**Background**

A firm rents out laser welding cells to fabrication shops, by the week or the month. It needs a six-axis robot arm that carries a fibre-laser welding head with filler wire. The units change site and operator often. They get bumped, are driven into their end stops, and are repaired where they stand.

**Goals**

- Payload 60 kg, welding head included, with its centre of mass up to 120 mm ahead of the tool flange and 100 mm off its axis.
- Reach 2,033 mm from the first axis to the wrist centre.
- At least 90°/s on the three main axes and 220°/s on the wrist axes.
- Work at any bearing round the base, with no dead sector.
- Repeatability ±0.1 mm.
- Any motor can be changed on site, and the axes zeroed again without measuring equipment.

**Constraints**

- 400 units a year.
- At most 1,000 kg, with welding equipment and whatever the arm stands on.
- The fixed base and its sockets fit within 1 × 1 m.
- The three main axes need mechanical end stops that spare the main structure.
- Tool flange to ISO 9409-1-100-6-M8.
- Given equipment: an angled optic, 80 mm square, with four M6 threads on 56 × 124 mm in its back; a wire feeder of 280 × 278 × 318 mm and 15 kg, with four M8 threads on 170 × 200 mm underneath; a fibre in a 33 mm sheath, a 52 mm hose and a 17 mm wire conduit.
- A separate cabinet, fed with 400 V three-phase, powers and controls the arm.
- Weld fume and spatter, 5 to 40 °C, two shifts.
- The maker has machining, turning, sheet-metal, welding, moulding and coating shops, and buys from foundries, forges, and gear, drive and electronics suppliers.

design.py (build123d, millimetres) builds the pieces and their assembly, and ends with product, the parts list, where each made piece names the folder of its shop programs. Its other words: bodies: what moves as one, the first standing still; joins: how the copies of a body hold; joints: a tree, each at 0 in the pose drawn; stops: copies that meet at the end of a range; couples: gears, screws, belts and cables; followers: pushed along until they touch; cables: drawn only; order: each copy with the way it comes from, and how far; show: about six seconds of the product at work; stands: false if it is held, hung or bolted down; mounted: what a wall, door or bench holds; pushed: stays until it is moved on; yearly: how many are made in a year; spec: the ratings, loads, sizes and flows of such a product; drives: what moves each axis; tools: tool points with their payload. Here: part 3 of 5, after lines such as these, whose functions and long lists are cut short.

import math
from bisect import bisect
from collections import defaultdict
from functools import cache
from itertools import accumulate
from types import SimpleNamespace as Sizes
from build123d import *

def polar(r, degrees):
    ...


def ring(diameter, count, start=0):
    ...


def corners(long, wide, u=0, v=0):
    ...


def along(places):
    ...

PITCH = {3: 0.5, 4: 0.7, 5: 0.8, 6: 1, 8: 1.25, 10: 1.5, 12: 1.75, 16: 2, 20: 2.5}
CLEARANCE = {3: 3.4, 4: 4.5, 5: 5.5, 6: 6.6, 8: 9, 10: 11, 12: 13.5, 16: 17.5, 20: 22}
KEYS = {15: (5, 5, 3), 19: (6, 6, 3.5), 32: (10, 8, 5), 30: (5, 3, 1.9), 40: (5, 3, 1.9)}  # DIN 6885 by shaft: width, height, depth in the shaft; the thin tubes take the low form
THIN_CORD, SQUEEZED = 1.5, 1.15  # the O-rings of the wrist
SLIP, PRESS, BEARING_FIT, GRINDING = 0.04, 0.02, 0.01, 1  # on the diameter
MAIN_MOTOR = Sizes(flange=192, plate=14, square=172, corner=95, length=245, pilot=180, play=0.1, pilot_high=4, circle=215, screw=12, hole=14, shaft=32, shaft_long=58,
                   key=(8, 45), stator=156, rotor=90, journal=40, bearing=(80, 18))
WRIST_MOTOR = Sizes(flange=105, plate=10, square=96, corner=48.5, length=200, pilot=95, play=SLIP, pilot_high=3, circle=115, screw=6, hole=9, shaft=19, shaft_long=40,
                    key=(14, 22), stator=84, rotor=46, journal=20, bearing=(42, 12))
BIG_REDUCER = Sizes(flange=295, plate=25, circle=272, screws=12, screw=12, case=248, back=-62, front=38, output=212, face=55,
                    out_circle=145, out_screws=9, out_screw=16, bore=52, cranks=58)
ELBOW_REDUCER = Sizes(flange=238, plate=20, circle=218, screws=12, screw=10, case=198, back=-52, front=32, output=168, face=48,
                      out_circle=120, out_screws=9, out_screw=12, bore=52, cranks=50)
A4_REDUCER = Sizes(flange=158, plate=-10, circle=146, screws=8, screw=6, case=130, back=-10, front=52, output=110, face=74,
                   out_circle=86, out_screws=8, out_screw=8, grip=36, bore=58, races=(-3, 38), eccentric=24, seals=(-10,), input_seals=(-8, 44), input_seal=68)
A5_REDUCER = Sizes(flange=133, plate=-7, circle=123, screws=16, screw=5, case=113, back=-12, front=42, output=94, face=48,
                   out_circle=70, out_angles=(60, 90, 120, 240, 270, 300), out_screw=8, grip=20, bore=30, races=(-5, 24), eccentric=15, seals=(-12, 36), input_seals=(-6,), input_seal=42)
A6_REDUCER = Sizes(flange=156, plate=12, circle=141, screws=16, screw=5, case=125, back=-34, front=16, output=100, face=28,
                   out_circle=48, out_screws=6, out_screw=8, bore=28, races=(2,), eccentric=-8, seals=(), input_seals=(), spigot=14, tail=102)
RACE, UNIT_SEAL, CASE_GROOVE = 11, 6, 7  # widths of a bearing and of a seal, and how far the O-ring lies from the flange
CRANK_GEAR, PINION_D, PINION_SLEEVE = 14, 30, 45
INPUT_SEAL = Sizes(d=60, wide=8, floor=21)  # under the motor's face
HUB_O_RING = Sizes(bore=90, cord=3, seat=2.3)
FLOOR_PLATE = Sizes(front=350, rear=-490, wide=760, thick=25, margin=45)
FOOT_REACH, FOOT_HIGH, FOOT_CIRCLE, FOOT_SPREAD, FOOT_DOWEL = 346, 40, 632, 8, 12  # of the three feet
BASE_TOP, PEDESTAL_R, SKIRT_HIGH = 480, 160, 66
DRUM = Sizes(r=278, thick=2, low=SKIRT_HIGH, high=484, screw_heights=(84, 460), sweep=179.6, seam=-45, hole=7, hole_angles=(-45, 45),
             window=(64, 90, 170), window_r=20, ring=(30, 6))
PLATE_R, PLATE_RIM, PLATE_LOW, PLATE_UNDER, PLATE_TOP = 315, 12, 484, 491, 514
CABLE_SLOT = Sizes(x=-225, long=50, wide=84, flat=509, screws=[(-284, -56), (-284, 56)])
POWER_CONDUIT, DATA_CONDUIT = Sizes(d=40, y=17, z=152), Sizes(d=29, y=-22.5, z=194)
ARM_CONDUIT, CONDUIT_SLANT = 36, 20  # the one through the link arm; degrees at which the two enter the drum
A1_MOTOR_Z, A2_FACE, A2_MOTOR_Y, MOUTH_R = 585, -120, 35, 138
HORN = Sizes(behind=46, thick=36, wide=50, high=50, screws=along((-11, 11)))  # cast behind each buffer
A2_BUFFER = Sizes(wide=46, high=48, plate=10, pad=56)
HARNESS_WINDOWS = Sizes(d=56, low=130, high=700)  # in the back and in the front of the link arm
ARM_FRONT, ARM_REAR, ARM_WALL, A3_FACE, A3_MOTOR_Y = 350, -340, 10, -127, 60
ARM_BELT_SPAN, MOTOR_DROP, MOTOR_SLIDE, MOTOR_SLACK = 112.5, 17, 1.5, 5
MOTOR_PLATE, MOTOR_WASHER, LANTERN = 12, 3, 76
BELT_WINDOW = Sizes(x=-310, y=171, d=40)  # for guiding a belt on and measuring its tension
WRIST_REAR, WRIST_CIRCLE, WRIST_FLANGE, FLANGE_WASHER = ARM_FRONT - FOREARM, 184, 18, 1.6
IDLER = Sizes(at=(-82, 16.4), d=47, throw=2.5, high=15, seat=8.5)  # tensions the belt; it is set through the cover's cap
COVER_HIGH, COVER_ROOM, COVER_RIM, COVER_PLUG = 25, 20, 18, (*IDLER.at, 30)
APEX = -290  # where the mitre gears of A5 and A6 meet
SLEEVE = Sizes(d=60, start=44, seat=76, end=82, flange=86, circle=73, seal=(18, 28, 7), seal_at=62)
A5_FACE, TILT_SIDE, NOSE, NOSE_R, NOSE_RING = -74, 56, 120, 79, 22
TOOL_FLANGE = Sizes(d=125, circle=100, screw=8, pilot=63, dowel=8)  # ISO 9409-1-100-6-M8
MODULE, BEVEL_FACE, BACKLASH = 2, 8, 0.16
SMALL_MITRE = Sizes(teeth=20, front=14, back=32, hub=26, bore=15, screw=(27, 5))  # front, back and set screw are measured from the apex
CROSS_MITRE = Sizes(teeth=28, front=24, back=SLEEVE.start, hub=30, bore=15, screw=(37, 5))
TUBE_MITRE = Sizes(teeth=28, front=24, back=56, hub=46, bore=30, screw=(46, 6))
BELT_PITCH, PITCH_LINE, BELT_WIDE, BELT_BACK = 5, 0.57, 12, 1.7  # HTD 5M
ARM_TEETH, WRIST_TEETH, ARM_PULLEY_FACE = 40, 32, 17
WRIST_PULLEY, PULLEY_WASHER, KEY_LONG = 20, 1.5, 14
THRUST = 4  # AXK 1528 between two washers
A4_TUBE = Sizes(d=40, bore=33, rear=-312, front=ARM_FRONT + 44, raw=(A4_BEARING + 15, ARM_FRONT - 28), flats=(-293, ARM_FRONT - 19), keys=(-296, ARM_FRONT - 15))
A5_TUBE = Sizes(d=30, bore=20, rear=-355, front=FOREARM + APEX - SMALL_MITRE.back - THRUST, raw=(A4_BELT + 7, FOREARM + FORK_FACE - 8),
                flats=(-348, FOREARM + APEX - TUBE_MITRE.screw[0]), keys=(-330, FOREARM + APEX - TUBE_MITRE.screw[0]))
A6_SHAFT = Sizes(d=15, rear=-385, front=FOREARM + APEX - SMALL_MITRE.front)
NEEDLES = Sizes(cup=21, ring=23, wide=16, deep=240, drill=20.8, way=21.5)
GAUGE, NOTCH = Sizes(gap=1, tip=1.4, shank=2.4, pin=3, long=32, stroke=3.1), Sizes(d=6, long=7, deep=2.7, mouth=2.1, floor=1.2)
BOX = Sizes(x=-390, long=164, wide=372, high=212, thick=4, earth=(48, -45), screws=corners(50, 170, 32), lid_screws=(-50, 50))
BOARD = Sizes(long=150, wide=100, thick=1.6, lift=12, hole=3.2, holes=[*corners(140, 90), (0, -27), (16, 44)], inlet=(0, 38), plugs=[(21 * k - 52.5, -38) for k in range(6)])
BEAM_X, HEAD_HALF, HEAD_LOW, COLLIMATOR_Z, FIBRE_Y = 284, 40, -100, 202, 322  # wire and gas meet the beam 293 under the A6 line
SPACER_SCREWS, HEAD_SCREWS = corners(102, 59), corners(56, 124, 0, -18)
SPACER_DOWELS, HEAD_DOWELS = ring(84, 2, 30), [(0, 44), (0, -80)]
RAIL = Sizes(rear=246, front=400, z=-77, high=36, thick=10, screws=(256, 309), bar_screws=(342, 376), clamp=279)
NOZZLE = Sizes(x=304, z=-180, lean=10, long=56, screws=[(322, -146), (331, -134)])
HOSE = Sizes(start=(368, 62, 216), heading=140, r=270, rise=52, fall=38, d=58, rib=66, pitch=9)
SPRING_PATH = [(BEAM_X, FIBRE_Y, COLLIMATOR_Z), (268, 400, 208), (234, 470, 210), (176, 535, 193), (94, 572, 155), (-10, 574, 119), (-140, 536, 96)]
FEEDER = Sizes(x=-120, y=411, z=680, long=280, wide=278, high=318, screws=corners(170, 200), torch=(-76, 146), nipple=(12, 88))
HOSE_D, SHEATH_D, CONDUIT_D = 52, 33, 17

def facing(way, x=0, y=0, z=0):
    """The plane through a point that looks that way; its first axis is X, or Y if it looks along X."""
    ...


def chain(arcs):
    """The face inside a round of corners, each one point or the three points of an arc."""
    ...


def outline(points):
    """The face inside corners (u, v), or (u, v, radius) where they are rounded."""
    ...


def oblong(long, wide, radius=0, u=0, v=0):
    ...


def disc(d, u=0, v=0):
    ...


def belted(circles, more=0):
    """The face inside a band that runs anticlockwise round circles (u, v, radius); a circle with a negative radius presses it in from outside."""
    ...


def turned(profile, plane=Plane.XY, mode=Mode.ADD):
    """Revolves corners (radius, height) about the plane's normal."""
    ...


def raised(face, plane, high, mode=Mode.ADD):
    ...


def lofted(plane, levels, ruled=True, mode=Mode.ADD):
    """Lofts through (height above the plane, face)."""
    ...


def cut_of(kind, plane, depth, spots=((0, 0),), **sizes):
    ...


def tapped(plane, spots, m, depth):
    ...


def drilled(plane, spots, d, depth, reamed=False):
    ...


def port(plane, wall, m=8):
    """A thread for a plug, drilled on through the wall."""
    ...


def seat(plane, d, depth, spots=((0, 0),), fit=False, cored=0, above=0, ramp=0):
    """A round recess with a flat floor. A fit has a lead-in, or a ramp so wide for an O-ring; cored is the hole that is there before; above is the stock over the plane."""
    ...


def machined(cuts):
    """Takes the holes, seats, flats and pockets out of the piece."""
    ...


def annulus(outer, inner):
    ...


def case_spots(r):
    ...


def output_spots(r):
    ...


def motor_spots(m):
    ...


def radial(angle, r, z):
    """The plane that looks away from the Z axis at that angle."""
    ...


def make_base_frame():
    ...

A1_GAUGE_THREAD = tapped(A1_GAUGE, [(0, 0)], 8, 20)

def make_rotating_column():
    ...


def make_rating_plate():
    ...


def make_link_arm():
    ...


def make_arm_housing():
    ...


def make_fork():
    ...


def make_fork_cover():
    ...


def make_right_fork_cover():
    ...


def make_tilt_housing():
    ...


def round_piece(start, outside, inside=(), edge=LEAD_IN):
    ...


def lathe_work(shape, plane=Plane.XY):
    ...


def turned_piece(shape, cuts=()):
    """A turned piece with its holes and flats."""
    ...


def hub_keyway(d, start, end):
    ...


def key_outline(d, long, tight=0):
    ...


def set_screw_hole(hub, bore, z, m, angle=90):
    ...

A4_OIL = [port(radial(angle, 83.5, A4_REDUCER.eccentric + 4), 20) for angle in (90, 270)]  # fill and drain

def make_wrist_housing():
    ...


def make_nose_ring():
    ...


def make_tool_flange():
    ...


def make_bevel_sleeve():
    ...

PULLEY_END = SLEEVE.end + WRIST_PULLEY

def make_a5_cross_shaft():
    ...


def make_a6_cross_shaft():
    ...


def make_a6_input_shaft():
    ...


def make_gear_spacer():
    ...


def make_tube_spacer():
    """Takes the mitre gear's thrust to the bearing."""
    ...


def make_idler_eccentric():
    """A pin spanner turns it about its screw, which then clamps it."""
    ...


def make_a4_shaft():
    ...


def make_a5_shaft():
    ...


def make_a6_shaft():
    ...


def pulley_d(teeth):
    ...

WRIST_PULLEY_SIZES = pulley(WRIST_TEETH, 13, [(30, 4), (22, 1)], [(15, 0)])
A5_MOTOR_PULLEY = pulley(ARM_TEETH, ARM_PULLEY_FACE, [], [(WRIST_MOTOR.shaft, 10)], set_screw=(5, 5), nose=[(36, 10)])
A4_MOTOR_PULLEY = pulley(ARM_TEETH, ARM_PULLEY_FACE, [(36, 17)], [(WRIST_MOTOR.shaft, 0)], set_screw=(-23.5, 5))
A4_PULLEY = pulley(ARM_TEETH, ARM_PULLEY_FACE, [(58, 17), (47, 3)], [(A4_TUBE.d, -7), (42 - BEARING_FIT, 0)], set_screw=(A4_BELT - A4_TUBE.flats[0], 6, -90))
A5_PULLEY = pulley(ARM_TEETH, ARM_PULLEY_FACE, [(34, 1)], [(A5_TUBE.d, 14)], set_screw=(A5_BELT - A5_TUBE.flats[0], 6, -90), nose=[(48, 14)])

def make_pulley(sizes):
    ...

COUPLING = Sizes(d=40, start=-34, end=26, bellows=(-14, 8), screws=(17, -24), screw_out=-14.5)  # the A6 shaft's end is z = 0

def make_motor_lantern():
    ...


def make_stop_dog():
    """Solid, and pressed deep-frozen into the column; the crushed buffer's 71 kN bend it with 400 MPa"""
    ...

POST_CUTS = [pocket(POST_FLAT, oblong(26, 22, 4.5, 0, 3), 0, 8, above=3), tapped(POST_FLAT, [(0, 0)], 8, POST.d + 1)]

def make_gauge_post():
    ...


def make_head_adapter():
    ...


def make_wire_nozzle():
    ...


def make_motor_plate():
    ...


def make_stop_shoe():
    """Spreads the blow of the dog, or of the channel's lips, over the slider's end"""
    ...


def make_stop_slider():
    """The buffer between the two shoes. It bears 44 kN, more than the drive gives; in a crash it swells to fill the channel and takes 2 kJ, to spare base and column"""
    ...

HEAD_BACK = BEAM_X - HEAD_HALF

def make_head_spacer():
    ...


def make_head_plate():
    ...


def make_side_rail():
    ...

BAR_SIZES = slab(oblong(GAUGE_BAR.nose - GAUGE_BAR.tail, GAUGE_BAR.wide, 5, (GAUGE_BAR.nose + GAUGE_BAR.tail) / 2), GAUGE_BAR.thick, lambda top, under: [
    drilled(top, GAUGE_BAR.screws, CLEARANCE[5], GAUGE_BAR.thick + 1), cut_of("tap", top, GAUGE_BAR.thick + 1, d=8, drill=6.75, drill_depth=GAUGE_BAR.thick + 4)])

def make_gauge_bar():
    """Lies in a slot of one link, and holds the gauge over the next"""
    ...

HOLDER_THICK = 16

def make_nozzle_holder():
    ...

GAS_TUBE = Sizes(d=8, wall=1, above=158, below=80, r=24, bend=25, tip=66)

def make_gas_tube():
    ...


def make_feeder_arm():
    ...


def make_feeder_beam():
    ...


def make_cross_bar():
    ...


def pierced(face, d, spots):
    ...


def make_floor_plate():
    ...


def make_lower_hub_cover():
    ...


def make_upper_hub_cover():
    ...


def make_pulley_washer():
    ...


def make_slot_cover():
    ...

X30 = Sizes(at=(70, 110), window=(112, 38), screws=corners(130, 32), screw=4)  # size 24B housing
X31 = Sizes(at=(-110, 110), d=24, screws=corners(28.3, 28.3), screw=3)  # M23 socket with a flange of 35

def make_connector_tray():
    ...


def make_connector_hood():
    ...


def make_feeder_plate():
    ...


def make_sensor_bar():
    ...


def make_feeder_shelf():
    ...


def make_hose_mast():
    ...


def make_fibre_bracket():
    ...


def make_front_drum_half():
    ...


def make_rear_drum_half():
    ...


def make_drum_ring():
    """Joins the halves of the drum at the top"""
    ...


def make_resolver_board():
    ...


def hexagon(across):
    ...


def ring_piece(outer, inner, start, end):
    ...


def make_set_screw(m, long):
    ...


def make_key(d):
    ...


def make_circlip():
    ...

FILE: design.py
def fitted_key(d, z, long):
    """The key that a bought shaft comes with."""
    _, high, sunk = KEYS[d]
    raised(key_outline(d, long), radial(0, d / 2 - sunk, z), high)


def make_dowel(d, long):
    return turned_piece(round_piece(0, [(d, long)], edge=d / 10))


def make_inner_ring(bore, outside, wide):
    return ring_piece(bore + 0.32 * (outside - bore), bore, 0, wide)


def make_outer_ring(bore, outside, wide):
    """With its balls and shields."""
    inner, land = (bore + 0.32 * (outside - bore)) / 2 + 0.03, (outside - 0.3 * (outside - bore)) / 2
    with BuildPart() as part:
        turned([(inner, 0.3), (land, 0.3), (land, 0), (outside / 2, 0), (outside / 2, wide), (land, wide), (land, wide - 0.3), (inner, wide - 0.3)])
    return part.part


def make_lip_seal(shaft, bore, wide):
    rim = bore / 2 + 0.15  # the press allowance of DIN 3760
    with BuildPart() as part:
        turned([(rim, 0), (rim, wide), (shaft / 2 + 1, wide), (shaft / 2 - 0.2, 2), (shaft / 2 + 2, 1), (shaft / 2 + 3, wide - 2), (bore / 2 - 2, wide - 2), (bore / 2 - 2, 0)])
    return part.part


def make_o_ring(bore, cord):
    with BuildPart() as part:
        Torus((bore + cord) / 2, cord / 2)
    return part.part


def make_cap(d, deep):
    with BuildPart() as part:
        lathe_work(round_piece(-deep, [(d + 0.8, 0), (d + 6, 2)]))
        machined([seat(facing("-Z", z=-deep), d - 4, deep)])
    return part.part


def make_gauge():
    """A plunger, sprung back with its tip at z = 0. The ring on its stem comes flush with the barrel when the taper sits fully in the notch."""
    end = GAUGE.pin + GAUGE.long
    mark = end + GAUGE.stroke
    return turned_piece(round_piece(0, [(GAUGE.tip, GAUGE.shank, GAUGE.pin), (8, end), (4, 4, mark), (3.4, 3.4, mark + 0.5), (4, 4, mark + 2), (6.4, mark + 6)]))


def make_notch_pin():
    """The notch runs along Y in its top, z = 0."""
    with BuildPart() as part:
        lathe_work(round_piece(-NOTCH.long, [(NOTCH.d, 0)]))
        raised(outline([(-NOTCH.mouth / 2, 0), (-NOTCH.floor / 2, -NOTCH.deep), (NOTCH.floor / 2, -NOTCH.deep), (NOTCH.mouth / 2, 0)]), Plane.XZ.offset(-NOTCH.d), 2 * NOTCH.d, Mode.SUBTRACT)
    return part.part


BUFFER_THREADS = cut_of("tap", facing("-Z"), A2_BUFFER.plate + 2, HORN.screws, d=8, drill=8, drill_depth=A2_BUFFER.plate + 2)


def make_a2_buffer():
    b = A2_BUFFER
    with BuildPart() as part:
        raised(oblong(b.wide, b.high, 6), Plane.XY, b.plate + b.pad)
        fillet(part.edges().group_by(Axis.Z)[-1], 3)
        machined([BUFFER_THREADS])
    return part.part


def make_buffer():
    with BuildPart() as part:
        raised(oblong(46, 40, 8), Plane.XY, 44)
        machined([seat(Plane.XY.offset(44), 17, 19, along((-12, 12))), drilled(Plane.XY.offset(25), along((-12, 12)), CLEARANCE[10], 26)])
    return part.part


def make_standoff():
    with BuildPart() as part:
        raised(hexagon(5.5), Plane.XY, BOARD.lift)
        raised(disc(3), Plane.XY, -BOX.thick)
        raised(disc(3), Plane.XY.offset(BOARD.lift), -7, Mode.SUBTRACT)
    return part.part


def make_floor_anchor():
    """Drawn down to the floor only; another 120 of the stud is set in the concrete."""
    with BuildPart() as part:
        raised(disc(20), Plane.XY.offset(-FLOOR_PLATE.thick), FLOOR_PLATE.thick + 25)
        raised(disc(37), Plane.XY, 3)
        raised(hexagon(30), Plane.XY.offset(3), 18)
    return part.part


def make_nut(m, across, high):
    with BuildPart() as part:
        raised(hexagon(across) - disc(m), Plane.XY, high)
    return part.part


LUG_END = Pos(10, 0, 16)


def make_earth_lug():
    with BuildPart() as part:
        raised(belted([(0, 0, 6), (LUG_END.position.X, 0, 3.2)]) - disc(6.4), Plane.XY, 1)
        raised(disc(6), Plane(LUG_END), 1 - LUG_END.position.Z)
    return part.part


def conduit_bore(conduit):
    """In the middle of the harness sleeve, looking into the drum."""
    return Plane(Pos(0, conduit.z - DRUM.window[2], 14) * Rot(0, CONDUIT_SLANT, 0))


def make_harness_sleeve():
    """A slit block in the windows of box and drum. It grips the ribs of both conduits, and its collar takes their pull to the box's wall."""
    frame = lambda more: oblong(DRUM.window[0] + 2 * more, DRUM.window[1] + 2 * more, DRUM.window_r + more)
    with BuildPart() as part:
        raised(frame(0.4), Plane.XY, 30)
        raised(frame(6), Plane.XY, -6)
        for conduit in (POWER_CONDUIT, DATA_CONDUIT):
            raised(disc(conduit.d), conduit_bore(conduit).offset(-40), 80, Mode.SUBTRACT)
    return part.part


GAS_FITTING = round_piece(-16, [(14, 18)], [(GAS_TUBE.d, 0), (6, 18)])
COUPLING_SCREWS = [tapped(facing("+Y", COUPLING.screw_out, -0.75, z), [(0, 0)], 5, 13) for z in COUPLING.screws]


def make_coupling():
    """Two clamping hubs, drawn shut on the motor and on the A6 shaft; the bellows between them takes 0.2 of offset."""
    c, (rear, fore) = COUPLING, COUPLING.bellows
    folds = [(c.d / 2 - (1 if k % 2 else 5), rear + (fore - rear) * k / 10) for k in range(11)]
    with BuildPart() as part:
        lathe_work(round_piece(c.start, [(c.d, rear)], [(WRIST_MOTOR.shaft, rear)]))
        turned(folds + [(r - 1, z) for r, z in folds[::-1]])
        lathe_work(round_piece(fore, [(c.d, c.end)], [(A6_SHAFT.d, c.end)]))
        hub_keyway(WRIST_MOTOR.shaft, c.start, rear)
        for z, long in ((rear - 3, -20), (fore + 3, 20)):
            raised(oblong(22, 1.5, 0, -11), Plane.XY.offset(z), long, Mode.SUBTRACT)
            raised(oblong(22, 44, 0, -11), Plane.XY.offset(z - 0.5), 1, Mode.SUBTRACT)
        for screw in COUPLING_SCREWS:
            machined([screw, seat(screw.plane.offset(20), 9, 14), seat(screw.plane.offset(6), CLEARANCE[5], 5)])
    return part.part


def make_belt(teeth, centres, *idlers):
    wheels = [(0, 0, pulley_d(teeth) / 2), *((*idler.at, -idler.d / 2 - BELT_BACK - 0.02) for idler in idlers), (*centres, pulley_d(teeth) / 2)]
    with BuildPart() as part:
        raised(belted(wheels, BELT_BACK) - belted(wheels, 0.02), Plane.XY, BELT_WIDE)  # without its teeth
    return part.part


def make_mitre_gear(gear):
    """Straight bevel teeth at 45 degrees, with the apex at the origin and a tooth toward +X."""
    half, cone = math.sqrt(0.5), MODULE * gear.teeth * math.sqrt(0.5)
    base, involute = cone * math.cos(math.radians(20)), lambda angle: math.tan(angle) - angle
    flank = []
    for high in (-1.2 * MODULE, -0.5 * MODULE, 0, 0.5 * MODULE, MODULE):
        thick = (math.pi * MODULE - BACKLASH * 2) / 4 / cone + involute(math.radians(20)) - involute(math.acos(min(1, base / (cone + high))))
        flank.append(((cone + high) / (cone - high), math.degrees(thick / half)))
    teeth = lambda z: outline([polar(z * spread, 360 * k / gear.teeth + side * angle) for k in range(gear.teeth) for side in (-1, 1) for spread, angle in flank[::-side]])
    on_cone = lambda distance, high: ((distance + high) * half, (distance - high) * half)
    toe, heel = cone - BEVEL_FACE, on_cone(cone, -2 * MODULE)
    with BuildPart() as part:
        lofted(Plane.XY, [(z, teeth(z)) for z in (8, heel[1] + 1)])
        turned([(0, gear.front), (toe / half - gear.front, gear.front), on_cone(toe, 3), on_cone(cone, 3), heel, (0, heel[1])], mode=Mode.INTERSECT)
        lathe_work(round_piece(heel[1] - 1, [(gear.hub, gear.back - 1), (gear.bore + 5, gear.back)], edge=0.3))
        raised(disc(gear.bore), Plane.XY, gear.back, Mode.SUBTRACT)
        if gear.bore in KEYS:
            hub_keyway(gear.bore, 0, gear.back)
        machined([gear_screw(gear)])
    return part.part


def gear_screw(gear):
    return set_screw_hole(gear.hub, gear.bore, *gear.screw, angle=-90)


# ================================================================ servomotors
def motor_stations(m):
    """Where the stator's room, the rear bearing and the brake end, and where the cap begins."""
    return Sizes(front=-m.bearing[1] - 4, stator=-0.58 * m.length, wall=-0.58 * m.length - m.bearing[1], brake=-0.8 * m.length, cap=-0.92 * m.length)


def motor_sockets(m):
    """The mouths of the power and the resolver socket."""
    top = m.square / 2 + 18
    if m is MAIN_MOTOR:
        return [facing("-X", -24, top, z * m.length) for z in (-0.67, -0.84)]
    return [facing("+Z", x, top, 24 - 0.84 * m.length) for x in (-16, 16)]


def make_motor_case(m):
    at, half = motor_stations(m), m.square / 2
    flat = m.corner * math.sqrt(2) - half
    octagon = lambda less: outline([(*tuple(Vector(half - less, side * (flat - 0.4 * less)).rotate(Axis.Z, 90 * k))[:2], 4) for k in range(4) for side in (-1, 1)])
    with BuildPart() as part:
        raised(pierced(oblong(m.flange, m.flange, 0.19 * m.flange), m.hole, motor_spots(m)), Plane.XY, -m.plate)
        lathe_work(round_piece(-1, [(m.pilot - m.play, m.pilot_high)]))
        # Stator frame, seam, brake housing and resolver cap
        raised(octagon(0), Plane.XY.offset(-m.plate), at.stator + m.plate)
        raised(octagon(2), Plane.XY.offset(at.stator), -5)
        raised(octagon(0), Plane.XY.offset(at.stator - 5), at.cap - at.stator + 5)
        turned([(0, at.cap), (0.42 * m.square, at.cap), (0.38 * m.square, -m.length, 5), (0, -m.length)])
        for spot in ring(2 * m.corner - 16, 4, 45):
            raised(disc(m.screw + 1, *spot), Plane.XY.offset(at.cap), -6)
        for mouth in motor_sockets(m):
            root = mouth.offset(-24).origin
            raised(oblong(26, 26, 5), facing("+Y", root.X, half - 12, root.Z), 43)
            raised(disc(23), mouth, -14)
        gap, seat_r = m.journal / 2 + 0.05, m.bearing[0] / 2
        turned([(0, 10), (gap, 10), (gap, -4), (seat_r, -4), (seat_r, at.front), (m.stator / 2, at.front), (m.stator / 2, at.stator), (seat_r, at.stator), (seat_r, at.wall),
                (0.45 * m.stator, at.wall), (0.45 * m.stator, at.brake), (26, at.brake), (26, 5 - m.length), (0, 5 - m.length)], mode=Mode.SUBTRACT)
    return part.part


def make_motor_stator(m):
    at, outer, inner = motor_stations(m), m.stator / 2, m.rotor / 2 + 0.6
    with BuildPart() as part:
        raised(annulus(2 * outer, 2 * inner), Plane.XY.offset(at.front - 18), at.stator - at.front + 36)
        turned([(inner + 3, at.front - 2, 5), (inner + 3, at.stator + 2, 5), (outer - 4, at.stator + 2, 5), (outer - 4, at.front - 2, 5)])
    return part.part


def make_motor_brake(m):
    at = motor_stations(m)
    with BuildPart() as part:
        raised(annulus(0.9 * m.stator, m.journal + 4), Plane.XY.offset(at.wall), at.brake - at.wall)
        raised(disc(0.76 * m.stator), Plane.XY.offset(at.wall - 5), -6.4, Mode.SUBTRACT)
    return part.part


def make_resolver(m):
    return ring_piece(52, 33, motor_stations(m).brake - 29, motor_stations(m).brake - 3)


def make_motor_bearing(m):
    return ring_piece(m.bearing[0], m.journal + 0.06, 0, m.bearing[1])


SHAFT_THREAD = tapped(Plane.XY.offset(MAIN_MOTOR.shaft_long), [(0, 0)], 12, 28)  # DIN 332


def make_motor_rotor(m):
    at = motor_stations(m)
    with BuildPart() as part:
        lathe_work(round_piece(at.brake - 29, [(32, at.brake - 3), (m.journal - 2, at.wall - 11.2), (0.72 * m.stator, at.wall - 5.2), (m.journal, at.stator + 0.1), (m.journal + 6, at.stator + 18),
                                               (m.rotor, at.front - 18), (m.journal + 6, at.front - 0.1), (m.journal, 6), (m.shaft - PRESS, m.shaft_long)], edge=0.3))
        fitted_key(m.shaft, m.key[0] + m.key[1] / 2, m.key[1])
        if m is MAIN_MOTOR:
            machined([SHAFT_THREAD])
    return part.part


PLUG_LONG = 44
SPLITTER = Sizes(long=100, wide=80, low=8, high=64, middle=36, seat=12)


def make_harness_splitter():
    """Two shells that clip shut round the conduits' ends and the branching cables once these lie in place; no cable is cut in it. One screw holds it on its foot."""
    s = SPLITTER
    with BuildPart() as part:
        raised(oblong(s.long, s.wide, 8), Plane.XY.offset(s.low), s.high - s.low)
        chamfer(part.edges().filter_by(Plane.XY), 2)
        raised(oblong(s.long + 2, s.wide + 2) - oblong(s.long - 2, s.wide - 2, 7), Plane.XY.offset(s.middle), 1, Mode.SUBTRACT)
        raised(disc(20), Plane.XY, s.low)
        machined([seat(Plane.XY.offset(s.high), 14, s.high - s.seat), seat(Plane.XY.offset(s.seat), CLEARANCE[8], s.seat)])
    return part.part


def make_harness_clamp():
    """A rubber block that grips the conduits. Its collar lies on the column's plate, and its barbs catch under it."""
    long, wide, high = CABLE_SLOT.long, CABLE_SLOT.wide, PLATE_TOP - PLATE_UNDER - 0.5
    with BuildPart() as part:
        raised(oblong(long, wide, 12), Plane.XY, high)
        raised(oblong(long, wide + 10, 12), Plane.XY.offset(high), 3)
        lofted(Plane.XY, [(-4, oblong(long, wide - 1, 12)), (0, oblong(long, wide + 1.6, 12))])
        for conduit in (POWER_CONDUIT, DATA_CONDUIT):
            raised(disc(conduit.d, 0, conduit.y), Plane.XY.offset(-4), high + 7, Mode.SUBTRACT)
    return part.part


def make_motor_plug():
    with BuildPart() as part:
        lathe_work(round_piece(-10, [(28, 8), (24, 32), (20, PLUG_LONG)], edge=1))
        raised(disc(23), Plane.XY, -10, Mode.SUBTRACT)
    return part.part


# ================================================================ cycloidal reducers; their teeth and lobes are left off
def main_stations(r):
    """The two main bearings begin at rear and fore, and the discs lie between them."""
    return Sizes(rear=r.back + 16, fore=r.front - 26, wide=16, seat=r.output / 2 - 10, race=r.case / 2 - 8)


def make_main_case(r):
    at, outer = main_stations(r), r.case / 2 - SLIP / 2
    with BuildPart() as part:
        turned([(at.race, r.back), (outer - 1, r.back), (outer, r.back + 1), (outer, -12), (outer - 2.4, -12), (outer - 2.4, -8), (outer, -8), (outer, r.front), (at.race, r.front),
                (at.race, at.fore), (at.race - 8, at.fore), (at.race - 8, at.rear + at.wide), (at.race, at.rear + at.wide)])
        raised(pierced(annulus(r.flange, r.case - 4), CLEARANCE[r.screw], case_spots(r)), Plane.XY, r.plate)
    return part.part


def carrier_threads(r):
    return tapped(Plane.XY.offset(r.face), output_spots(r), r.out_screw, r.out_screw + 9)


def make_main_carrier(r):
    at = main_stations(r)
    with BuildPart() as part:
        lathe_work(round_piece(at.fore, [(2 * at.seat, at.fore + at.wide + 0.05), (r.output - SLIP, r.face)], [(r.bore, r.face)], 1))
        lathe_work(round_piece(at.rear - 1.5, [(2 * at.seat + 10, at.rear - 0.05), (2 * at.seat, at.rear + at.wide)], [(r.bore, at.rear + at.wide)]))
        for spot in ring(2 * r.cranks + 12, 3, 60):
            raised(disc(30, *spot), Plane.XY.offset(at.rear + at.wide), at.fore - at.rear - at.wide)
        for spot in ring(2 * r.cranks, 3):
            raised(disc(26, *spot), Plane.XY.offset(r.back), at.fore + 8 - r.back, Mode.SUBTRACT)
        # A cross hole lets the air out from under the output seal
        raised(disc(4), radial(120, 0, at.fore + at.wide - 1), r.output, Mode.SUBTRACT)
        machined([carrier_threads(r)])
    return part.part


def make_crank(r):
    return turned_piece(round_piece(r.back, [(2 * r.cranks - PINION_D - 0.6, r.back + CRANK_GEAR), (26, main_stations(r).fore + 8)]))


def disc_thick(r):
    at = main_stations(r)
    return (at.fore - at.rear - at.wide) / 2 - 0.5

def make_cycloid_disc(r):
    face = pierced(annulus(2 * main_stations(r).race - 18, r.bore + 4), 26, ring(2 * r.cranks, 3))
    with BuildPart() as part:
        raised(pierced(face, 35, ring(2 * r.cranks + 12, 3, 60)), Plane.XY, disc_thick(r))
    return part.part


def make_main_bearing(r):
    at = main_stations(r)
    return ring_piece(2 * at.race, 2 * at.seat + 0.06, 0, at.wide)


def make_pinion(long):
    """On the motor's shaft, in the motor's frame."""
    m = MAIN_MOTOR
    with BuildPart() as part:
        lathe_work(round_piece(6, [(PINION_SLEEVE, m.shaft_long + 10), (PINION_D, long)], [(m.shaft, m.shaft_long + 1), (CLEARANCE[12], m.shaft_long + 10), (19, long)]))
        hub_keyway(m.shaft, 6, m.shaft_long)
    return part.part


def case_groove(r):
    """The middle of the O-ring on the spigots of A4 and A6."""
    return -math.copysign(CASE_GROOVE, r.plate)


def make_wrist_case(r):
    outside, inside = [(r.case - SLIP, r.front)], [(r.output + 1, r.front)]
    if r is A6_REDUCER:
        outside, inside = [(r.tail, -r.spigot), *outside], [(r.tail - 13, 2 - r.spigot), *inside]
    with BuildPart() as part:
        lathe_work(round_piece(r.back, outside, inside))
        raised(pierced(annulus(r.flange - SLIP, r.case - 4), CLEARANCE[r.screw], case_spots(r)), Plane.XY, r.plate)
        for starts, wide in ((r.races, RACE), (r.seals, UNIT_SEAL)):
            for z in starts:
                raised(disc(r.case - 6), Plane.XY.offset(z), wide, Mode.SUBTRACT)
        if r is not A5_REDUCER:
            raised(annulus(r.case, r.case - 2 * SQUEEZED), Plane.XY.offset(case_groove(r) - 1), 2, Mode.SUBTRACT)
        if r is A4_REDUCER:
            raised(disc(6), A4_OIL[0].plane, -2 * r.case, Mode.SUBTRACT)
    return part.part


def make_wrist_bearing(r):
    return ring_piece(r.case - 6, r.output - 3.94, 0, RACE)


A5_OIL = [port(facing("-Z", x, 0, A5_REDUCER.back + 1), A5_REDUCER.eccentric - A5_REDUCER.back) for x in (-36, 36)]  # under the fork's cover, beside the pulley


def make_wrist_output(r):
    land = r.output - SLIP
    steps = [step for z in r.races for step in ((land, z - 0.05), (r.output - 4, z + RACE + 0.05))] + [(land, r.face)]
    with BuildPart() as part:
        if r is A6_REDUCER:
            lathe_work(round_piece(r.back + 1, [(r.tail - 14, 3 - r.spigot), *steps]))
            raised(disc(r.bore + 0.06), Plane.XY.offset(r.back), 8 - r.back, Mode.SUBTRACT)
            machined([carrier_threads(r)])
        else:
            rear = facing("-Z", z=r.back)
            lathe_work(round_piece(r.back + 1, steps))
            raised(disc(r.bore + 0.06), Plane.XY.offset(r.back), r.front - r.back, Mode.SUBTRACT)
            raised(disc(r.input_seal), Plane.XY.offset(r.back), r.input_seals[0] - r.back, Mode.SUBTRACT)
            machined([seat(rear, 14, r.face - r.grip - r.back, output_spots(r)), drilled(rear, output_spots(r), CLEARANCE[r.out_screw], r.face - r.back)])
            raised(disc(5), facing("+X", -r.output, 0, r.eccentric), 2 * r.output, Mode.SUBTRACT)  # the oil's way
        if r is A4_REDUCER:
            raised(disc(r.bore - 8), Plane.XY.offset(r.back), r.face - r.back, Mode.SUBTRACT)
        if r is A5_REDUCER:
            machined(A5_OIL)
        for z in r.input_seals:
            raised(disc(r.input_seal), Plane.XY.offset(z), UNIT_SEAL, Mode.SUBTRACT)
        raised(disc(r.bore + 4.2), Plane.XY.offset(r.eccentric - 5.05), 10.1, Mode.SUBTRACT)
    return part.part


A4_INPUT_SCREW = set_screw_hole(A4_REDUCER.bore, A4_TUBE.d, A4_TUBE.flats[1] - ARM_FRONT, 6)
A5_STUB = -PULLEY_END - A5_FACE
A5_INPUT_THREAD = tapped(facing("-Z", z=A5_STUB), [(0, 0)], 5, 11)


def make_wrist_input(r):
    """The eccentric shaft: hollow and keyed for A4, with a stub for the pulley for A5, and with a keyed bore for A6."""
    with BuildPart() as part:
        raised(disc(r.bore + 4), Plane.XY.offset(r.eccentric - 5), 10)
        if r is A4_REDUCER:
            lathe_work(round_piece(-28, [(r.bore, r.front - 0.1)]))
            machined([seat(facing("-Z", z=-28), A4_TUBE.d, r.front + 28, fit=True), A4_INPUT_SCREW])
            hub_keyway(A4_TUBE.d, -28, 0)
        elif r is A5_REDUCER:
            lathe_work(round_piece(A5_STUB, [(15 - PRESS, A5_STUB + WRIST_PULLEY), (r.bore, r.front - 0.1)]))
            fitted_key(15, A5_STUB + 9, KEY_LONG)
            machined([A5_INPUT_THREAD])
        else:
            lathe_work(round_piece(r.back, [(r.bore, 7.9)]))
            machined([seat(facing("-Z", z=r.back), 15, 28, fit=True)])
            hub_keyway(15, r.back, r.back + 28)
    return part.part


# ================================================================ sockets of the connector box
def make_motor_socket():
    long, wide = X30.window
    with BuildPart() as part:
        raised(pierced(oblong(142, 45, 4), CLEARANCE[4], X30.screws), Plane.XY, 4)
        raised(oblong(long + 6, wide + 5, 5), Plane.XY, 28)
        raised(oblong(long - 2, wide - 2, 3), Plane.XY, -20)
        raised(oblong(long - 4, wide - 4, 3), Plane.XY.offset(28), -16, Mode.SUBTRACT)
    return part.part


def make_data_socket():
    with BuildPart() as part:
        raised(pierced(oblong(35, 35, 3), CLEARANCE[X31.screw], X31.screws), Plane.XY, 4)
        lathe_work(round_piece(-14, [(23, 24)]))
        raised(disc(19), Plane.XY.offset(24), -12, Mode.SUBTRACT)
    return part.part


# ================================================================ welding head
HEAD_AXIS, COLLIMATOR = facing("+Z", BEAM_X), facing("+Y", BEAM_X, 0, COLLIMATOR_Z)
HEAD_REAR, RAIL_FACE, JET_CHEEK = facing("-X", HEAD_BACK), facing("+Y", 0, HEAD_HALF, RAIL.z), facing("+Y", 0, -HOLDER_THICK / 2)
HEAD_TOP, FOCUS_LOW, BEAM_BORE = COLLIMATOR_Z + 34, -54, 44
HOSE_PLANE = Plane(HOSE.start, x_dir=(*polar(1, HOSE.heading), 0), z_dir=(*polar(1, HOSE.heading - 90), 0))
HOSE_CENTRE = Vector(*polar(HOSE.r, HOSE.rise - 90))
CASSETTE_THREADS = [tapped(HEAD_REAR, [(u, -v) for u, v in HEAD_SCREWS[2:]], 6, 16), tapped(RAIL_FACE, along(RAIL.screws), 6, 8),
                    tapped(JET_CHEEK, [(u, -v) for u, v in NOZZLE.screws], 5, 12)]
BODY_THREADS = [tapped(HEAD_REAR, [(u, -v) for u, v in HEAD_SCREWS[:2]], 6, 16)]
HEAD_DOWEL_HOLES = [seat(HEAD_REAR, 6 - PRESS, 10, [(u, -v)]) for u, v in HEAD_DOWELS]


def clamp_high(d):
    return d / 2 + 8


def hose_station(degrees):
    """The plane across the hose, so many degrees along its arch."""
    angle = 90 + HOSE.rise - degrees
    return Plane(HOSE_PLANE.location * Plane(HOSE_CENTRE + Vector(*polar(HOSE.r, angle)), x_dir=(0, 0, 1), z_dir=(*polar(1, angle - 90), 0)).location)


HOSE_FOOT = Plane(hose_station(2.5).origin, x_dir=hose_station(2.5).z_dir, z_dir=HOSE_PLANE.z_dir).offset(-clamp_high(HOSE.d))
DRIVE_FOOT = facing("+Z", BEAM_X - 14, -12, HEAD_TOP)
BODY_THREADS += [tapped(HOSE_FOOT, [(0, 0)], 6, 8), tapped(DRIVE_FOOT, [(14, -14), (14, 14)], 5, 8)]


def make_head_cassette():
    """Holds the cover glass; the cross jet and the cheek for the wire nozzle hang under it."""
    with BuildPart() as part:
        raised(oblong(2 * HEAD_HALF, 2 * HEAD_HALF, 3), HEAD_AXIS.offset(HEAD_LOW), FOCUS_LOW - HEAD_LOW)
        raised(oblong(16, 76, 3, -24), HEAD_AXIS.offset(HEAD_LOW), -64)
        raised(oblong(44, 76, 3, -12), HEAD_AXIS.offset(HEAD_LOW - 62), -9)
        raised(outline([(300, -96), (300, -158, 4), (326, -158, 4), (356, -106, 4), (348, -96)]), facing("-Y", 0, -HOLDER_THICK / 2), 18)
        turned([(0, -180), (8, -180), (15, HEAD_LOW), (BEAM_BORE / 2, HEAD_LOW + 10), (BEAM_BORE / 2, 0), (0, 0)], HEAD_AXIS, Mode.SUBTRACT)
        machined([*CASSETTE_THREADS, HEAD_DOWEL_HOLES[1]])
    return part.part


def make_focus_module():
    with BuildPart() as part:
        raised(oblong(2 * HEAD_HALF, 2 * HEAD_HALF, 3) - disc(BEAM_BORE), HEAD_AXIS.offset(FOCUS_LOW), -FOCUS_LOW)
        for plane in (facing("+Y", BEAM_X, HEAD_HALF, FOCUS_LOW / 2), facing("+X", BEAM_X + HEAD_HALF, 0, FOCUS_LOW / 2)):
            machined([seat(plane, 11, 4, corners(54, 26) + ring(26, 2, 90))])
    return part.part


def make_head_body():
    """Lens barrel, monitor block, bending mirror and collimator."""
    with BuildPart() as part:
        raised(oblong(2 * HEAD_HALF, 2 * HEAD_HALF, 3), HEAD_AXIS, 60)
        raised(oblong(58, 58, 10), HEAD_AXIS.offset(60), 104)
        raised(oblong(82, 72, 3, -10), HEAD_AXIS.offset(86), 34)
        raised(oblong(2 * HEAD_HALF - 6, 2 * HEAD_HALF, 4), HEAD_AXIS.offset(160), HEAD_TOP - 160)
        lathe_work(round_piece(HEAD_HALF - 2, [(64, 96), (56, 130), (64, 216)], edge=1.5), COLLIMATOR)
        raised(disc(20), HOSE_FOOT, -26)
        raised(disc(BEAM_BORE), HEAD_AXIS, COLLIMATOR_Z, Mode.SUBTRACT)
        raised(disc(BEAM_BORE), COLLIMATOR, 216, Mode.SUBTRACT)
        raised(oblong(46, 46), HEAD_AXIS.offset(COLLIMATOR_Z - 23), 46, Mode.SUBTRACT)
        machined([*BODY_THREADS, HEAD_DOWEL_HOLES[0]])
    return part.part


def make_bending_mirror():
    with BuildPart() as part:
        raised(outline([(-23, -23), (23, 23), (-23, 23)]), facing("+X", BEAM_X - 23, 0, COLLIMATOR_Z), 46)
    return part.part


def make_lens():
    with BuildPart() as part:
        r = BEAM_BORE / 2
        revolve(Plane.XZ * chain([[Vector(0, 0)], [Vector(r, 0)], [Vector(r, 5), Vector(r / 2, 7.25), Vector(0, 8)]]), Axis.Z)
    return part.part


def make_cover_glass():
    return turned_piece(round_piece(0, [(BEAM_BORE, 3)], edge=0.3))


def make_fibre_socket():
    return turned_piece(round_piece(216, [(70, 252)], [(30, 252)], 2))


def make_fibre_plug():
    return turned_piece(round_piece(220, [(30, 252), (62, 280), (50, FIBRE_Y - 10), (29.2, FIBRE_Y + 6)], [(14, FIBRE_Y + 6)], 1.5))


def make_wire_drive():
    """Pulls the filler wire; it stands on a leg on top of the head."""
    with BuildPart() as part:
        raised(pierced(oblong(46, 44, 4), CLEARANCE[5], [(14, -14), (14, 14)]), Plane.XY, 5)
        raised(outline([(-22, 4), (2, 4), (-30, 116), (-54, 116)]), Plane.XZ.offset(-5), 10)
        raised(oblong(70, 42, 8, -52, 134), Plane.XZ.offset(-20), 40)
        lathe_work(round_piece(0, [(26, 22), (20, 40)], edge=1), facing("-X", -86, 0, 140))
    return part.part


def make_wire_tip():
    return turned_piece(round_piece(-7, [(3, 0), (4.5, 3, 30)], [(1.4, 1.4, 30)], 0.3))


def make_clamp(d):
    """A ring for a hose or tube along X, on a stud."""
    wide = min(22, 2 * d)
    with BuildPart() as part:
        raised(disc(d + 10, 0, clamp_high(d)), facing("+X", -wide / 2), wide)
        raised(oblong(wide - 2, 14, 2), Plane.XY, 2 * clamp_high(d) + 4)
        raised(disc(d, 0, clamp_high(d)), facing("+X", -wide), 2 * wide, Mode.SUBTRACT)
        raised(oblong(wide, 1.5), Plane.XY.offset(clamp_high(d)), d + 20, Mode.SUBTRACT)
        raised(disc(5), facing("+Y", 0, -10, 2 * clamp_high(d)), 20)
        raised(disc(6), Plane.XY, -6)
    return part.part


def make_ribbed_hose():
    """The arch of the hose that carries water, air and gas; it flexes as the wrist moves, but is drawn stiff"""
    arch = HOSE.rise + HOSE.fall
    step = math.degrees(HOSE.pitch / HOSE.r)
    rib = Solid.make_cylinder(HOSE.rib / 2, HOSE.pitch / 2)
    axis = Axis(HOSE_PLANE.from_local_coords(HOSE_CENTRE), -HOSE_PLANE.z_dir)
    with BuildPart() as part:
        revolve(hose_station(0) * disc(HOSE.d - 0.4), axis, arch)
        add([hose_station(6 + k * step).location * rib for k in range(int((arch - 6) / step))])
        revolve(hose_station(-1) * disc(HOSE.d - 6), axis, arch + 2, mode=Mode.SUBTRACT)
    return part.part


@cache
def spring_line():
    return Edge.make_spline([Vector(p) for p in SPRING_PATH], [Vector(0, 1, 0), (Vector(SPRING_PATH[-1]) - Vector(SPRING_PATH[-2])).normalized()])


def make_fibre_spring():
    """The coil that keeps the fibre from bending sharply; it flexes as the wrist moves, but is drawn stiff"""
    turns, points = 56, []
    for k in range(8 * turns + 1):
        share = k / (8 * turns)
        share -= 0.07 * math.sin(2 * math.pi * share)
        across = Plane(spring_line() @ share, x_dir=(spring_line() % share).cross(Vector(0, 0, 1)), z_dir=spring_line() % share)
        points.append(across.from_local_coords(polar(16.6, 45 * k)))
    coil = Edge.make_spline(points, parameters=list(range(len(points))))
    path = Wire([coil.trim(k / 14, (k + 1) / 14) for k in range(14)])
    with BuildPart() as part:
        sweep(Plane(path @ 0, z_dir=path % 0) * disc(4), path, is_frenet=True)
    return part.part


# ================================================================ wire feeder; its origin is the middle of its underside
FEEDER_FRONT = facing("+X", FEEDER.long / 2)
FEEDER_THREADS = tapped(facing("-Z"), FEEDER.screws, 8, 14)


def pan_heads(plane, spots):
    for spot in spots:
        head = Plane(plane.location * Pos(*spot))
        turned([(0, -1), (4.5, -1), (4.5, 2.6, 2), (0, 2.6)], head)
        raised(oblong(5, 1) + oblong(1, 5), head.offset(1), 2, Mode.SUBTRACT)


def make_feeder_case():
    f = FEEDER
    with BuildPart() as part:
        raised(oblong(f.wide, f.high, 5, 0, f.high / 2), FEEDER_FRONT, -f.long)
        raised(oblong(f.wide - 12, f.high - 10, 3, 0, f.high / 2 - 1), FEEDER_FRONT, -3, Mode.SUBTRACT)
        pan_heads(facing("+Y", 0, f.wide / 2, f.high / 2), corners(236, 204))
        machined([FEEDER_THREADS])
    return part.part


def make_feeder_panel():
    f = FEEDER
    with BuildPart() as part:
        raised(oblong(f.wide - 12, f.high - 10, 3, 0, f.high / 2 - 1), FEEDER_FRONT, -3)
        pan_heads(FEEDER_FRONT, [(-70, 296), (44, 296), (40, 160), (-34, 16), (92, 16)])
    return part.part


def make_gas_nipple():
    return turned_piece(round_piece(0, [(20, 5), (12, 12), (9, 15), (12, 22)], [(7, 22)]))


def make_feeder_knob():
    return turned_piece(round_piece(0, [(24, 3), (19, 16, 15)]))


def make_feeder_button():
    with BuildPart() as part:
        raised(oblong(20, 20, 2), Plane.XY, 3)
        raised(oblong(14, 14, 1), Plane.XY, 7)
    return part.part


def make_torch_socket():
    with BuildPart() as part:
        turned([(0, 0), (48, 0), (48, 10, 3), (30, 12), (29, 60, 4), (24, 66), (19, 190), (12, 200), (0, 200)])
        pan_heads(Plane.XY.offset(11), ring(78, 3, 90))
    return part.part


def make_feeder_handle():
    with BuildPart() as part:
        raised(outline([(-92, 0), (-62, 0), (-62, 36, 4), (62, 36, 4), (62, 0), (92, 0), (88, 46, 8), (-88, 46, 8)]), facing("+X", -13), 26)
    return part.part


# ================================================================ list of pieces
ORANGE, BLACK, IRON, CAST_ALU, ALU = "#f07f10 paint", "black paint", "ductile iron", "aluminium A356", "aluminium 6061-T6"
S235, SHEET_STEEL, SHEET_ALU, SHAFT_STEEL, S355 = "mild steel S235", "steel DC01", "aluminium 5052-H32", "alloy steel 42CrMo4", "structural steel S355"
PIECES, SHAPES = {}, {}


def made(name, function, material, finish, **words):
    PIECES[name], SHAPES[name] = {"folder": function.__name__[5:], "material": material, "finish": finish, **words}, function


def bought(name, text, function, *sizes, **words):
    PIECES[name], SHAPES[name] = {"bought": text, **words}, lambda: function(*sizes)
    return name


def threads(*cuts):
    return [{"male": False, "d": cut.d, "pitch": PITCH[cut.d], "from": list(cut.plane.from_local_coords((u, v, 0))), "to": list(cut.plane.from_local_coords((u, v, -cut.depth)))}
            for cut in cuts for u, v in cut.spots]


def stud(d, long, plane=Plane.XY, pitch=None, male=True):
    return {"male": male, "d": d, "pitch": pitch or PITCH[d], "from": list(plane.origin), "to": list(plane.offset(-long).origin)}


made("Floor plate", make_floor_plate, S235, "#77726e paint")
made("Base frame", make_base_frame, IRON, ORANGE)
made("Front drum half", make_front_drum_half, SHEET_STEEL, BLACK)
made("Rear drum half", make_rear_drum_half, SHEET_STEEL, BLACK)
made("Drum ring", make_drum_ring, S235, BLACK)
made("Connector tray", make_connector_tray, SHEET_STEEL, BLACK)
made("Connector hood", make_connector_hood, SHEET_STEEL, BLACK)
made("Resolver board", make_resolver_board, "FR4", "green plastic")
made("Stop slider", make_stop_slider, "HDPE", "white plastic")
made("Stop shoe", make_stop_shoe, "steel C45", "blackened steel")
made("Stop dog", make_stop_dog, SHAFT_STEEL, "blackened steel")
made("Rotating column", make_rotating_column, IRON, ORANGE, threads=threads(A1_GAUGE_THREAD))
made("Slot cover", make_slot_cover, SHEET_STEEL, ORANGE)
made("Link arm", make_link_arm, IRON, ORANGE)
made("Lower hub cover", make_lower_hub_cover, SHEET_ALU, ORANGE)
made("Upper hub cover", make_upper_hub_cover, SHEET_ALU, ORANGE)
made("Arm housing", make_arm_housing, CAST_ALU, ORANGE)
made("Motor plate", make_motor_plate, ALU, ORANGE)
made("Motor lantern", make_motor_lantern, ALU, ORANGE)
made("Wrist housing", make_wrist_housing, CAST_ALU, ORANGE)
made("Fork", make_fork, CAST_ALU, ORANGE)
made("Fork cover", make_fork_cover, CAST_ALU, ORANGE)
made("Right fork cover", make_right_fork_cover, CAST_ALU, ORANGE)
made("Tilt housing", make_tilt_housing, CAST_ALU, ORANGE)
made("Nose ring", make_nose_ring, ALU, ORANGE)
made("Tool flange", make_tool_flange, SHAFT_STEEL, "blackened steel")
made("A4 shaft", make_a4_shaft, S355, "steel")
made("A5 shaft", make_a5_shaft, S355, "steel")
made("A6 shaft", make_a6_shaft, "hardened shaft steel", "steel")
made("Gauge post", make_gauge_post, "steel C45", "blackened steel", threads=threads(POST_CUTS[-1]))
made("Gauge bar", make_gauge_bar, "steel C45", "blackened steel", threads=threads(BAR_SIZES.cuts[-1]))
made("Tube spacer", make_tube_spacer, "steel C45", "steel")
made("Idler eccentric", make_idler_eccentric, "steel C45", "steel")
made("A5 cross shaft", make_a5_cross_shaft, SHAFT_STEEL, "steel")
made("A6 cross shaft", make_a6_cross_shaft, SHAFT_STEEL, "steel")
made("A6 input shaft", make_a6_input_shaft, SHAFT_STEEL, "steel")
made("Bevel sleeve", make_bevel_sleeve, "steel C45", "steel")
made("Gear spacer", make_gear_spacer, "steel C45", "steel")
made("Pulley washer", make_pulley_washer, SHEET_STEEL, "blackened steel")
made("Head adapter", make_head_adapter, ALU, BLACK)
made("Head spacer", make_head_spacer, ALU, "#5c5844 paint")
made("Head plate", make_head_plate, ALU, "aluminium")
made("Side rail", make_side_rail, ALU, "aluminium")
made("Sensor bar", make_sensor_bar, ALU, BLACK)
made("Nozzle holder", make_nozzle_holder, "brass C360", "brass")
made("Wire nozzle", make_wire_nozzle, "brass C360", "brass")
made("Gas tube", make_gas_tube, "copper", "copper")
made("Cross bar", make_cross_bar, "aluminium 6063-T6", "aluminium")
made("Hose mast", make_hose_mast, S235, BLACK)
made("Fibre bracket", make_fibre_bracket, S235, ORANGE)
made("Feeder plate", make_feeder_plate, S235, BLACK)
made("Feeder arm", make_feeder_arm, S235, BLACK)
made("Feeder beam", make_feeder_beam, S235, BLACK)
made("Feeder shelf", make_feeder_shelf, SHEET_ALU, "aluminium")

for size, motor, rating, grams in (("Main", MAIN_MOTOR, "600 V 4.3 kW at 3000 rpm, 22 N m at standstill, 60 N m peak, flange FF215", 20000),
                                   ("Wrist", WRIST_MOTOR, "600 V 1.1 kW at 4500 rpm, 3.7 N m at standstill, 11 N m peak, flange FF115", 6000)):
    unit = f"brushless servomotor {rating}, with 24 V holding brake, resolver and winding thermistor"
    bought(f"{size} motor case", unit, make_motor_case, motor, finish=BLACK, material="aluminium", grams=0.22 * grams, threads=[stud(23, 10, mouth, 1) for mouth in motor_sockets(motor)])
    bought(f"{size} motor stator", unit, make_motor_stator, motor, finish="copper", grams=0.36 * grams)
    bought(f"{size} motor rotor", unit, make_motor_rotor, motor, finish="steel", grams=0.25 * grams, threads=threads(SHAFT_THREAD) if motor is MAIN_MOTOR else [])
    bought(f"{size} motor brake", unit, make_motor_brake, motor, finish="zinc steel", grams=0.1 * grams)
    bought(f"{size} motor resolver", unit, make_resolver, motor, finish="brass", grams=200)
    bought(f"{size} motor bearing", unit, make_motor_bearing, motor, finish="steel", grams=0.02 * grams)

for size, gearing, rating, grams in (("Big", BIG_REDUCER, "size 380, 3700 N m", 44000), ("Elbow", ELBOW_REDUCER, "size 160, 1600 N m", 22000)):
    unit = f"two-stage cycloidal reducer {rating}"
    bought(f"{size} reducer case", unit, make_main_case, gearing, finish="blackened steel", material="steel", grams=0.27 * grams)
    bought(f"{size} reducer carrier", unit, make_main_carrier, gearing, finish="steel", material="steel", grams=0.39 * grams, threads=threads(carrier_threads(gearing)))
    bought(f"{size} reducer crank", unit, make_crank, gearing, finish="steel", grams=0.03 * grams)
    bought(f"{size} reducer disc", unit, make_cycloid_disc, gearing, finish="zinc steel", grams=0.08 * grams)
    bought(f"{size} reducer bearing", unit, make_main_bearing, gearing, finish="chrome", grams=0.035 * grams)
    seal = (gearing.output, gearing.case - 16, 9)
    bought(f"{size} output seal", "radial lip seal {} x {} x {} FKM".format(*seal), make_lip_seal, *seal, finish="brown rubber", material="rubber FKM", grams=50)
    bought(f"{size} O-ring", f"ORING {gearing.case - 5}x3", make_o_ring, gearing.case - 5, 3, finish="black rubber", material="rubber NBR")

PINIONS = {"A1": ("Big", A1_MOTOR_Z - BASE_TOP - BIG_REDUCER.back), "A2": ("Big", A2_MOTOR_Y - A2_FACE + BIG_REDUCER.back + CRANK_GEAR),
           "A3": ("Elbow", A3_MOTOR_Y - A3_FACE + ELBOW_REDUCER.back + CRANK_GEAR)}
for axis, (size, long) in PINIONS.items():
    bought(f"{axis} reducer input", PIECES[f"{size} reducer case"]["bought"], make_pinion, long, finish="steel", material="steel", grams=4.5 * long)

WRIST_REDUCERS = {"A4": A4_REDUCER, "A5": A5_REDUCER, "A6": A6_REDUCER}
FKM = {"finish": "brown rubber", "material": "rubber FKM"}
for axis, rating, grams, on_input, on_output in (
        ("A4", "sealed hollow cycloidal reducer 81:1, 340 N m, on two tapered roller bearings for 1200 N m of tilt", 6500, [A4_INPUT_SCREW], []),
        ("A5", "sealed cycloidal reducer 81:1, size 25, 245 N m, 610 N m peak", 3800, [A5_INPUT_THREAD], A5_OIL),
        ("A6", "cycloidal reducer 81:1, 260 N m", 5000, [], [carrier_threads(A6_REDUCER)])):
    gearing = WRIST_REDUCERS[axis]
    bought(f"{axis} reducer case", rating, make_wrist_case, gearing, finish=ORANGE if axis == "A6" else "blackened steel", material="steel", grams=0.27 * grams)
    bought(f"{axis} reducer output", rating, make_wrist_output, gearing, finish="steel", material="steel", grams=0.53 * grams, threads=threads(*on_output))
    bought(f"{axis} reducer input", rating, make_wrist_input, gearing, finish="zinc steel", material="steel", grams=(0.04 if axis == "A6" else 0.09) * grams, threads=threads(*on_input))
    bought(f"{axis} reducer bearing", rating, make_wrist_bearing, gearing, finish="chrome", grams=0.05 * grams)
    if gearing.seals:
        bought("A5 output seal" if axis == "A5" else "A4 rear seal", rating, make_lip_seal, gearing.output, gearing.case - 6, UNIT_SEAL, grams=14, **FKM)
        bought(f"{axis} input seal", rating, make_lip_seal, gearing.bore, gearing.input_seal, UNIT_SEAL, grams=6, **FKM)
    if gearing.front - UNIT_SEAL not in gearing.seals:  # the front seal sits in the housing, and an O-ring closes the way round the case
        seal, bore = (gearing.output, gearing.case, 8), gearing.case - 2 * THIN_CORD
        bought(f"{axis} output seal", "radial lip seal {} x {} x {} FKM".format(*seal), make_lip_seal, *seal, grams=25, **FKM)
        bought(f"{axis} O-ring", f"ORING {bore:g}x{THIN_CORD}", make_o_ring, bore, THIN_CORD, finish="black rubber", material="rubber NBR")

BEARINGS = {"6002": (15, 32, 9), "6204": (20, 47, 14), "6206": (30, 62, 16), "6008": (40, 68, 15), "61806": (30, 42, 7), "61812": (60, 78, 10)}
for number, (bore, outside, wide) in BEARINGS.items():
    unit, grams = f"ball bearing {number}-2RS, {bore} x {outside} x {wide}", (outside ** 2 - bore ** 2) * wide / 235
    bought(f"Bearing {number} inner ring", unit, make_inner_ring, bore, outside, wide, finish="steel", grams=round(0.3 * grams))
    bought(f"Bearing {number} outer ring", unit, make_outer_ring, bore, outside, wide, finish="steel", grams=round(0.7 * grams))

bought("Needle bearing", "sealed and greased drawn-cup needle bearing HK 1516-2RS", ring_piece, NEEDLES.cup, A6_SHAFT.d + SLIP, 0, NEEDLES.wide, finish="steel", grams=15)
bought("Front needle bearing", "needle bearing NK 15/16", ring_piece, NEEDLES.ring, A6_SHAFT.d + SLIP, 0, NEEDLES.wide, finish="steel", grams=22)
bought("Circlip", "circlip DIN 471 30 x 1.5", make_circlip, finish="blackened steel", material="spring steel", grams=3.3, flexible=True)
bought("Sleeve seal", "radial lip seal {} x {} x {} FKM".format(*SLEEVE.seal), make_lip_seal, *SLEEVE.seal, grams=4, **FKM)
bought("Sleeve O-ring", f"ORING {SLEEVE.d}x{THIN_CORD}", make_o_ring, SLEEVE.d, THIN_CORD, finish="black rubber", material="rubber NBR")
for name, sizes, grams in (("Wrist", WRIST_PULLEY_SIZES, 210), ("A4 motor", A4_MOTOR_PULLEY, 480), ("A5 motor", A5_MOTOR_PULLEY, 440), ("A4", A4_PULLEY, 430), ("A5", A5_PULLEY, 440)):
    bought(f"{name} pulley", f"hobbed steel pulley HTD {sizes.teeth}-5M, bored {sizes.keyed[0]} H7 with keyway", make_pulley, sizes,
           finish="blackened steel", material="steel", grams=grams, threads=threads(*sizes.holes))
bought("Thrust bearing", "needle thrust bearing AXK 1528 with two washers AS 1528", ring_piece, 28, 15.1, 0, THRUST - 0.05, finish="steel", grams=10)
for size, gear, grams in (("Small", SMALL_MITRE, 70), ("Cross", CROSS_MITRE, 170), ("Tube", TUBE_MITRE, 260)):
    bought(f"{size} mitre gear", f"hardened mitre gear, module {MODULE}, {gear.teeth} teeth, bore {gear.bore}", make_mitre_gear, gear,
           finish="steel", material="steel", grams=grams, threads=threads(gear_screw(gear)))
bought("Arm belt", "toothed belt HTD 425-5M-12", make_belt, ARM_TEETH, (ARM_BELT_SPAN, 0), finish="black rubber", material="rubber CR", grams=20)
bought("Wrist belt", "toothed belt HTD 750-5M-12", make_belt, WRIST_TEETH, (APEX, 0), IDLER, finish="black rubber", material="rubber CR", grams=35)
bought("Key", f"parallel key DIN 6885 A 5 x 5 x {KEY_LONG}", make_key, A6_SHAFT.d, finish="steel", material="steel", grams=3)
bought("Low key", f"parallel key DIN 6885-3 A 5 x 3 x {KEY_LONG}", make_key, A5_TUBE.d, finish="steel", material="steel", grams=1.5)
bought("Coupling", "metal bellows coupling 15 N m, with clamping hubs 15 and 19", make_coupling, finish="stainless steel", material="steel", grams=300, threads=threads(*COUPLING_SCREWS))
for name, d, long in (("Flange dowel", TOOL_FLANGE.dowel, 16), ("Foot dowel", FOOT_DOWEL, 40), ("Plate dowel", 6, 20), ("Head dowel", 6, 18)):
    bought(name, f"ISO2338 {d}x{long}", make_dowel, d, long)
bought("Input seal", "radial lip seal 45 x 60 x 8 FKM", make_lip_seal, PINION_SLEEVE, INPUT_SEAL.d, INPUT_SEAL.wide, finish="brown rubber", material="rubber FKM", grams=12)
bought("Hub O-ring", f"ORING {HUB_O_RING.bore}x{HUB_O_RING.cord}", make_o_ring, HUB_O_RING.bore, HUB_O_RING.cord, finish="black rubber", material="rubber NBR")
bought("Oil plug", "hexagon socket plug M8 x 8, coated with thread sealant", make_set_screw, 8, 8, finish="zinc steel", material="steel", grams=2, threads=[stud(8, 8)])
bought("Vent plug", "hexagon socket plug M16 x 12, coated with thread sealant", make_set_screw, 16, 12, finish="zinc steel", material="steel", grams=16, threads=[stud(16, 12)])
bought("Flange washer", "ISO7089 M8", ring_piece, 16, 8.4, 0, FLANGE_WASHER, finish="blackened steel")
bought("Motor washer", "thick washer DIN 7349 for M6", ring_piece, 17, 6.4, 0, MOTOR_WASHER, finish="blackened steel", material="steel", grams=4.6)
bought("Earth lug", "angled ring terminal M6 for 4 mm2, toothed underneath", make_earth_lug, finish="zinc steel", material="copper", grams=3)
bought("Earth nut", "ISO4032 M6", make_nut, 6, 10, 5.2, finish="zinc steel")
bought("Floor anchor", "resin anchor M20 x 170 with washer and nut", make_floor_anchor, finish="zinc steel", material="steel")
bought("Gauge nut", "ISO4035 M8", make_nut, 8, 13, 4, finish="zinc steel")
bought("Gas fitting", "push-in reducing union 8 to 6", turned_piece, GAS_FITTING, finish="nickel", material="brass", grams=20)
bought("Harness sleeve", "slit cable grommet and strain relief 64 x 90 for two conduits", make_harness_sleeve, finish="black rubber", material="rubber NBR", grams=160)
bought("Cover cap", "sealing cap 30", make_cap, COVER_PLUG[2], 3.5, finish=ORANGE, material="TPE", grams=4)
bought("Belt cap", "sealing cap 40", make_cap, BELT_WINDOW.d, 8, finish="black plastic", material="TPE", grams=9)
bought("Rating plate", "self-adhesive rating plate 100 x 80", make_rating_plate, finish="aluminium", material="aluminium", grams=17)
bought("Gauge cartridge", "zeroing plunger M8, sprung back, with a pin tapered 1 in 3 and a ring mark", make_gauge, finish="zinc steel", material="steel", grams=12,
       threads=[stud(8, GAUGE.long, Plane.XY.offset(GAUGE.pin + GAUGE.long))])

bought("Notch pin", f"hardened notch pin {NOTCH.d} x {NOTCH.long} for the zeroing gauge", make_notch_pin, finish="steel", material="steel", grams=1.5)
bought("A2 buffer", "polyurethane stop buffer 95 Shore A on a tapped steel plate", make_a2_buffer, finish="black plastic", grams=310, threads=threads(BUFFER_THREADS))
bought("Stop buffer", "steel-backed polyurethane stop block", make_buffer, finish="black plastic", grams=250)
bought("Standoff", f"hexagon standoff M3 x {BOARD.lift}, male and female", make_standoff, finish="brass", grams=2, threads=[stud(3, BOX.thick), stud(3, 7, Plane.XY.offset(BOARD.lift), male=False)])
bought("Motor plug", "keyed M23 cable plug, 630 V 30 A", make_motor_plug, finish="nickel", grams=110, threads=[stud(23, 10, pitch=1, male=False)])
bought("Harness splitter", "hinged two-shell conduit manifold", make_harness_splitter, finish="black plastic", grams=160)
bought("Harness clamp", "slit cable grommet and strain relief 50 x 84 for two conduits", make_harness_clamp, finish="black rubber", material="rubber NBR", grams=75)
bought("Harness grommet", f"slit cable grommet {ARM_CONDUIT} for a cored hole of {HARNESS_WINDOWS.d}", ring_piece, HARNESS_WINDOWS.d + 3, ARM_CONDUIT, -10, 10, finish="black rubber", material="rubber NBR", grams=45)
bought("Motor socket", "modular industrial connector X30, size 24B, 690 V 40 A", make_motor_socket, finish="grey paint", grams=420)
bought("Data socket", "M23 flange connector X31, 17 poles", make_data_socket, finish="nickel", grams=70)
for name, bore in (("Gas tube clamp", GAS_TUBE.d), ("Conduit clamp", CONDUIT_D), ("Fibre clamp", SHEATH_D), ("Hose clamp", HOSE_D), ("Arch clamp", HOSE.d)):
    bought(name, f"pipe clip {bore} on an M6 stud", make_clamp, bore, finish="black plastic" if bore >= HOSE_D else "zinc steel", grams=2 * bore, threads=[stud(6, 6)])

WELDING_HEAD, WIRE_FEEDER = "angled fibre-laser welding optic, water-cooled", "filler feed unit for welding, 42 V"
bought("Head body", WELDING_HEAD, make_head_body, finish="aluminium", material="aluminium", grams=3600, threads=threads(*BODY_THREADS))
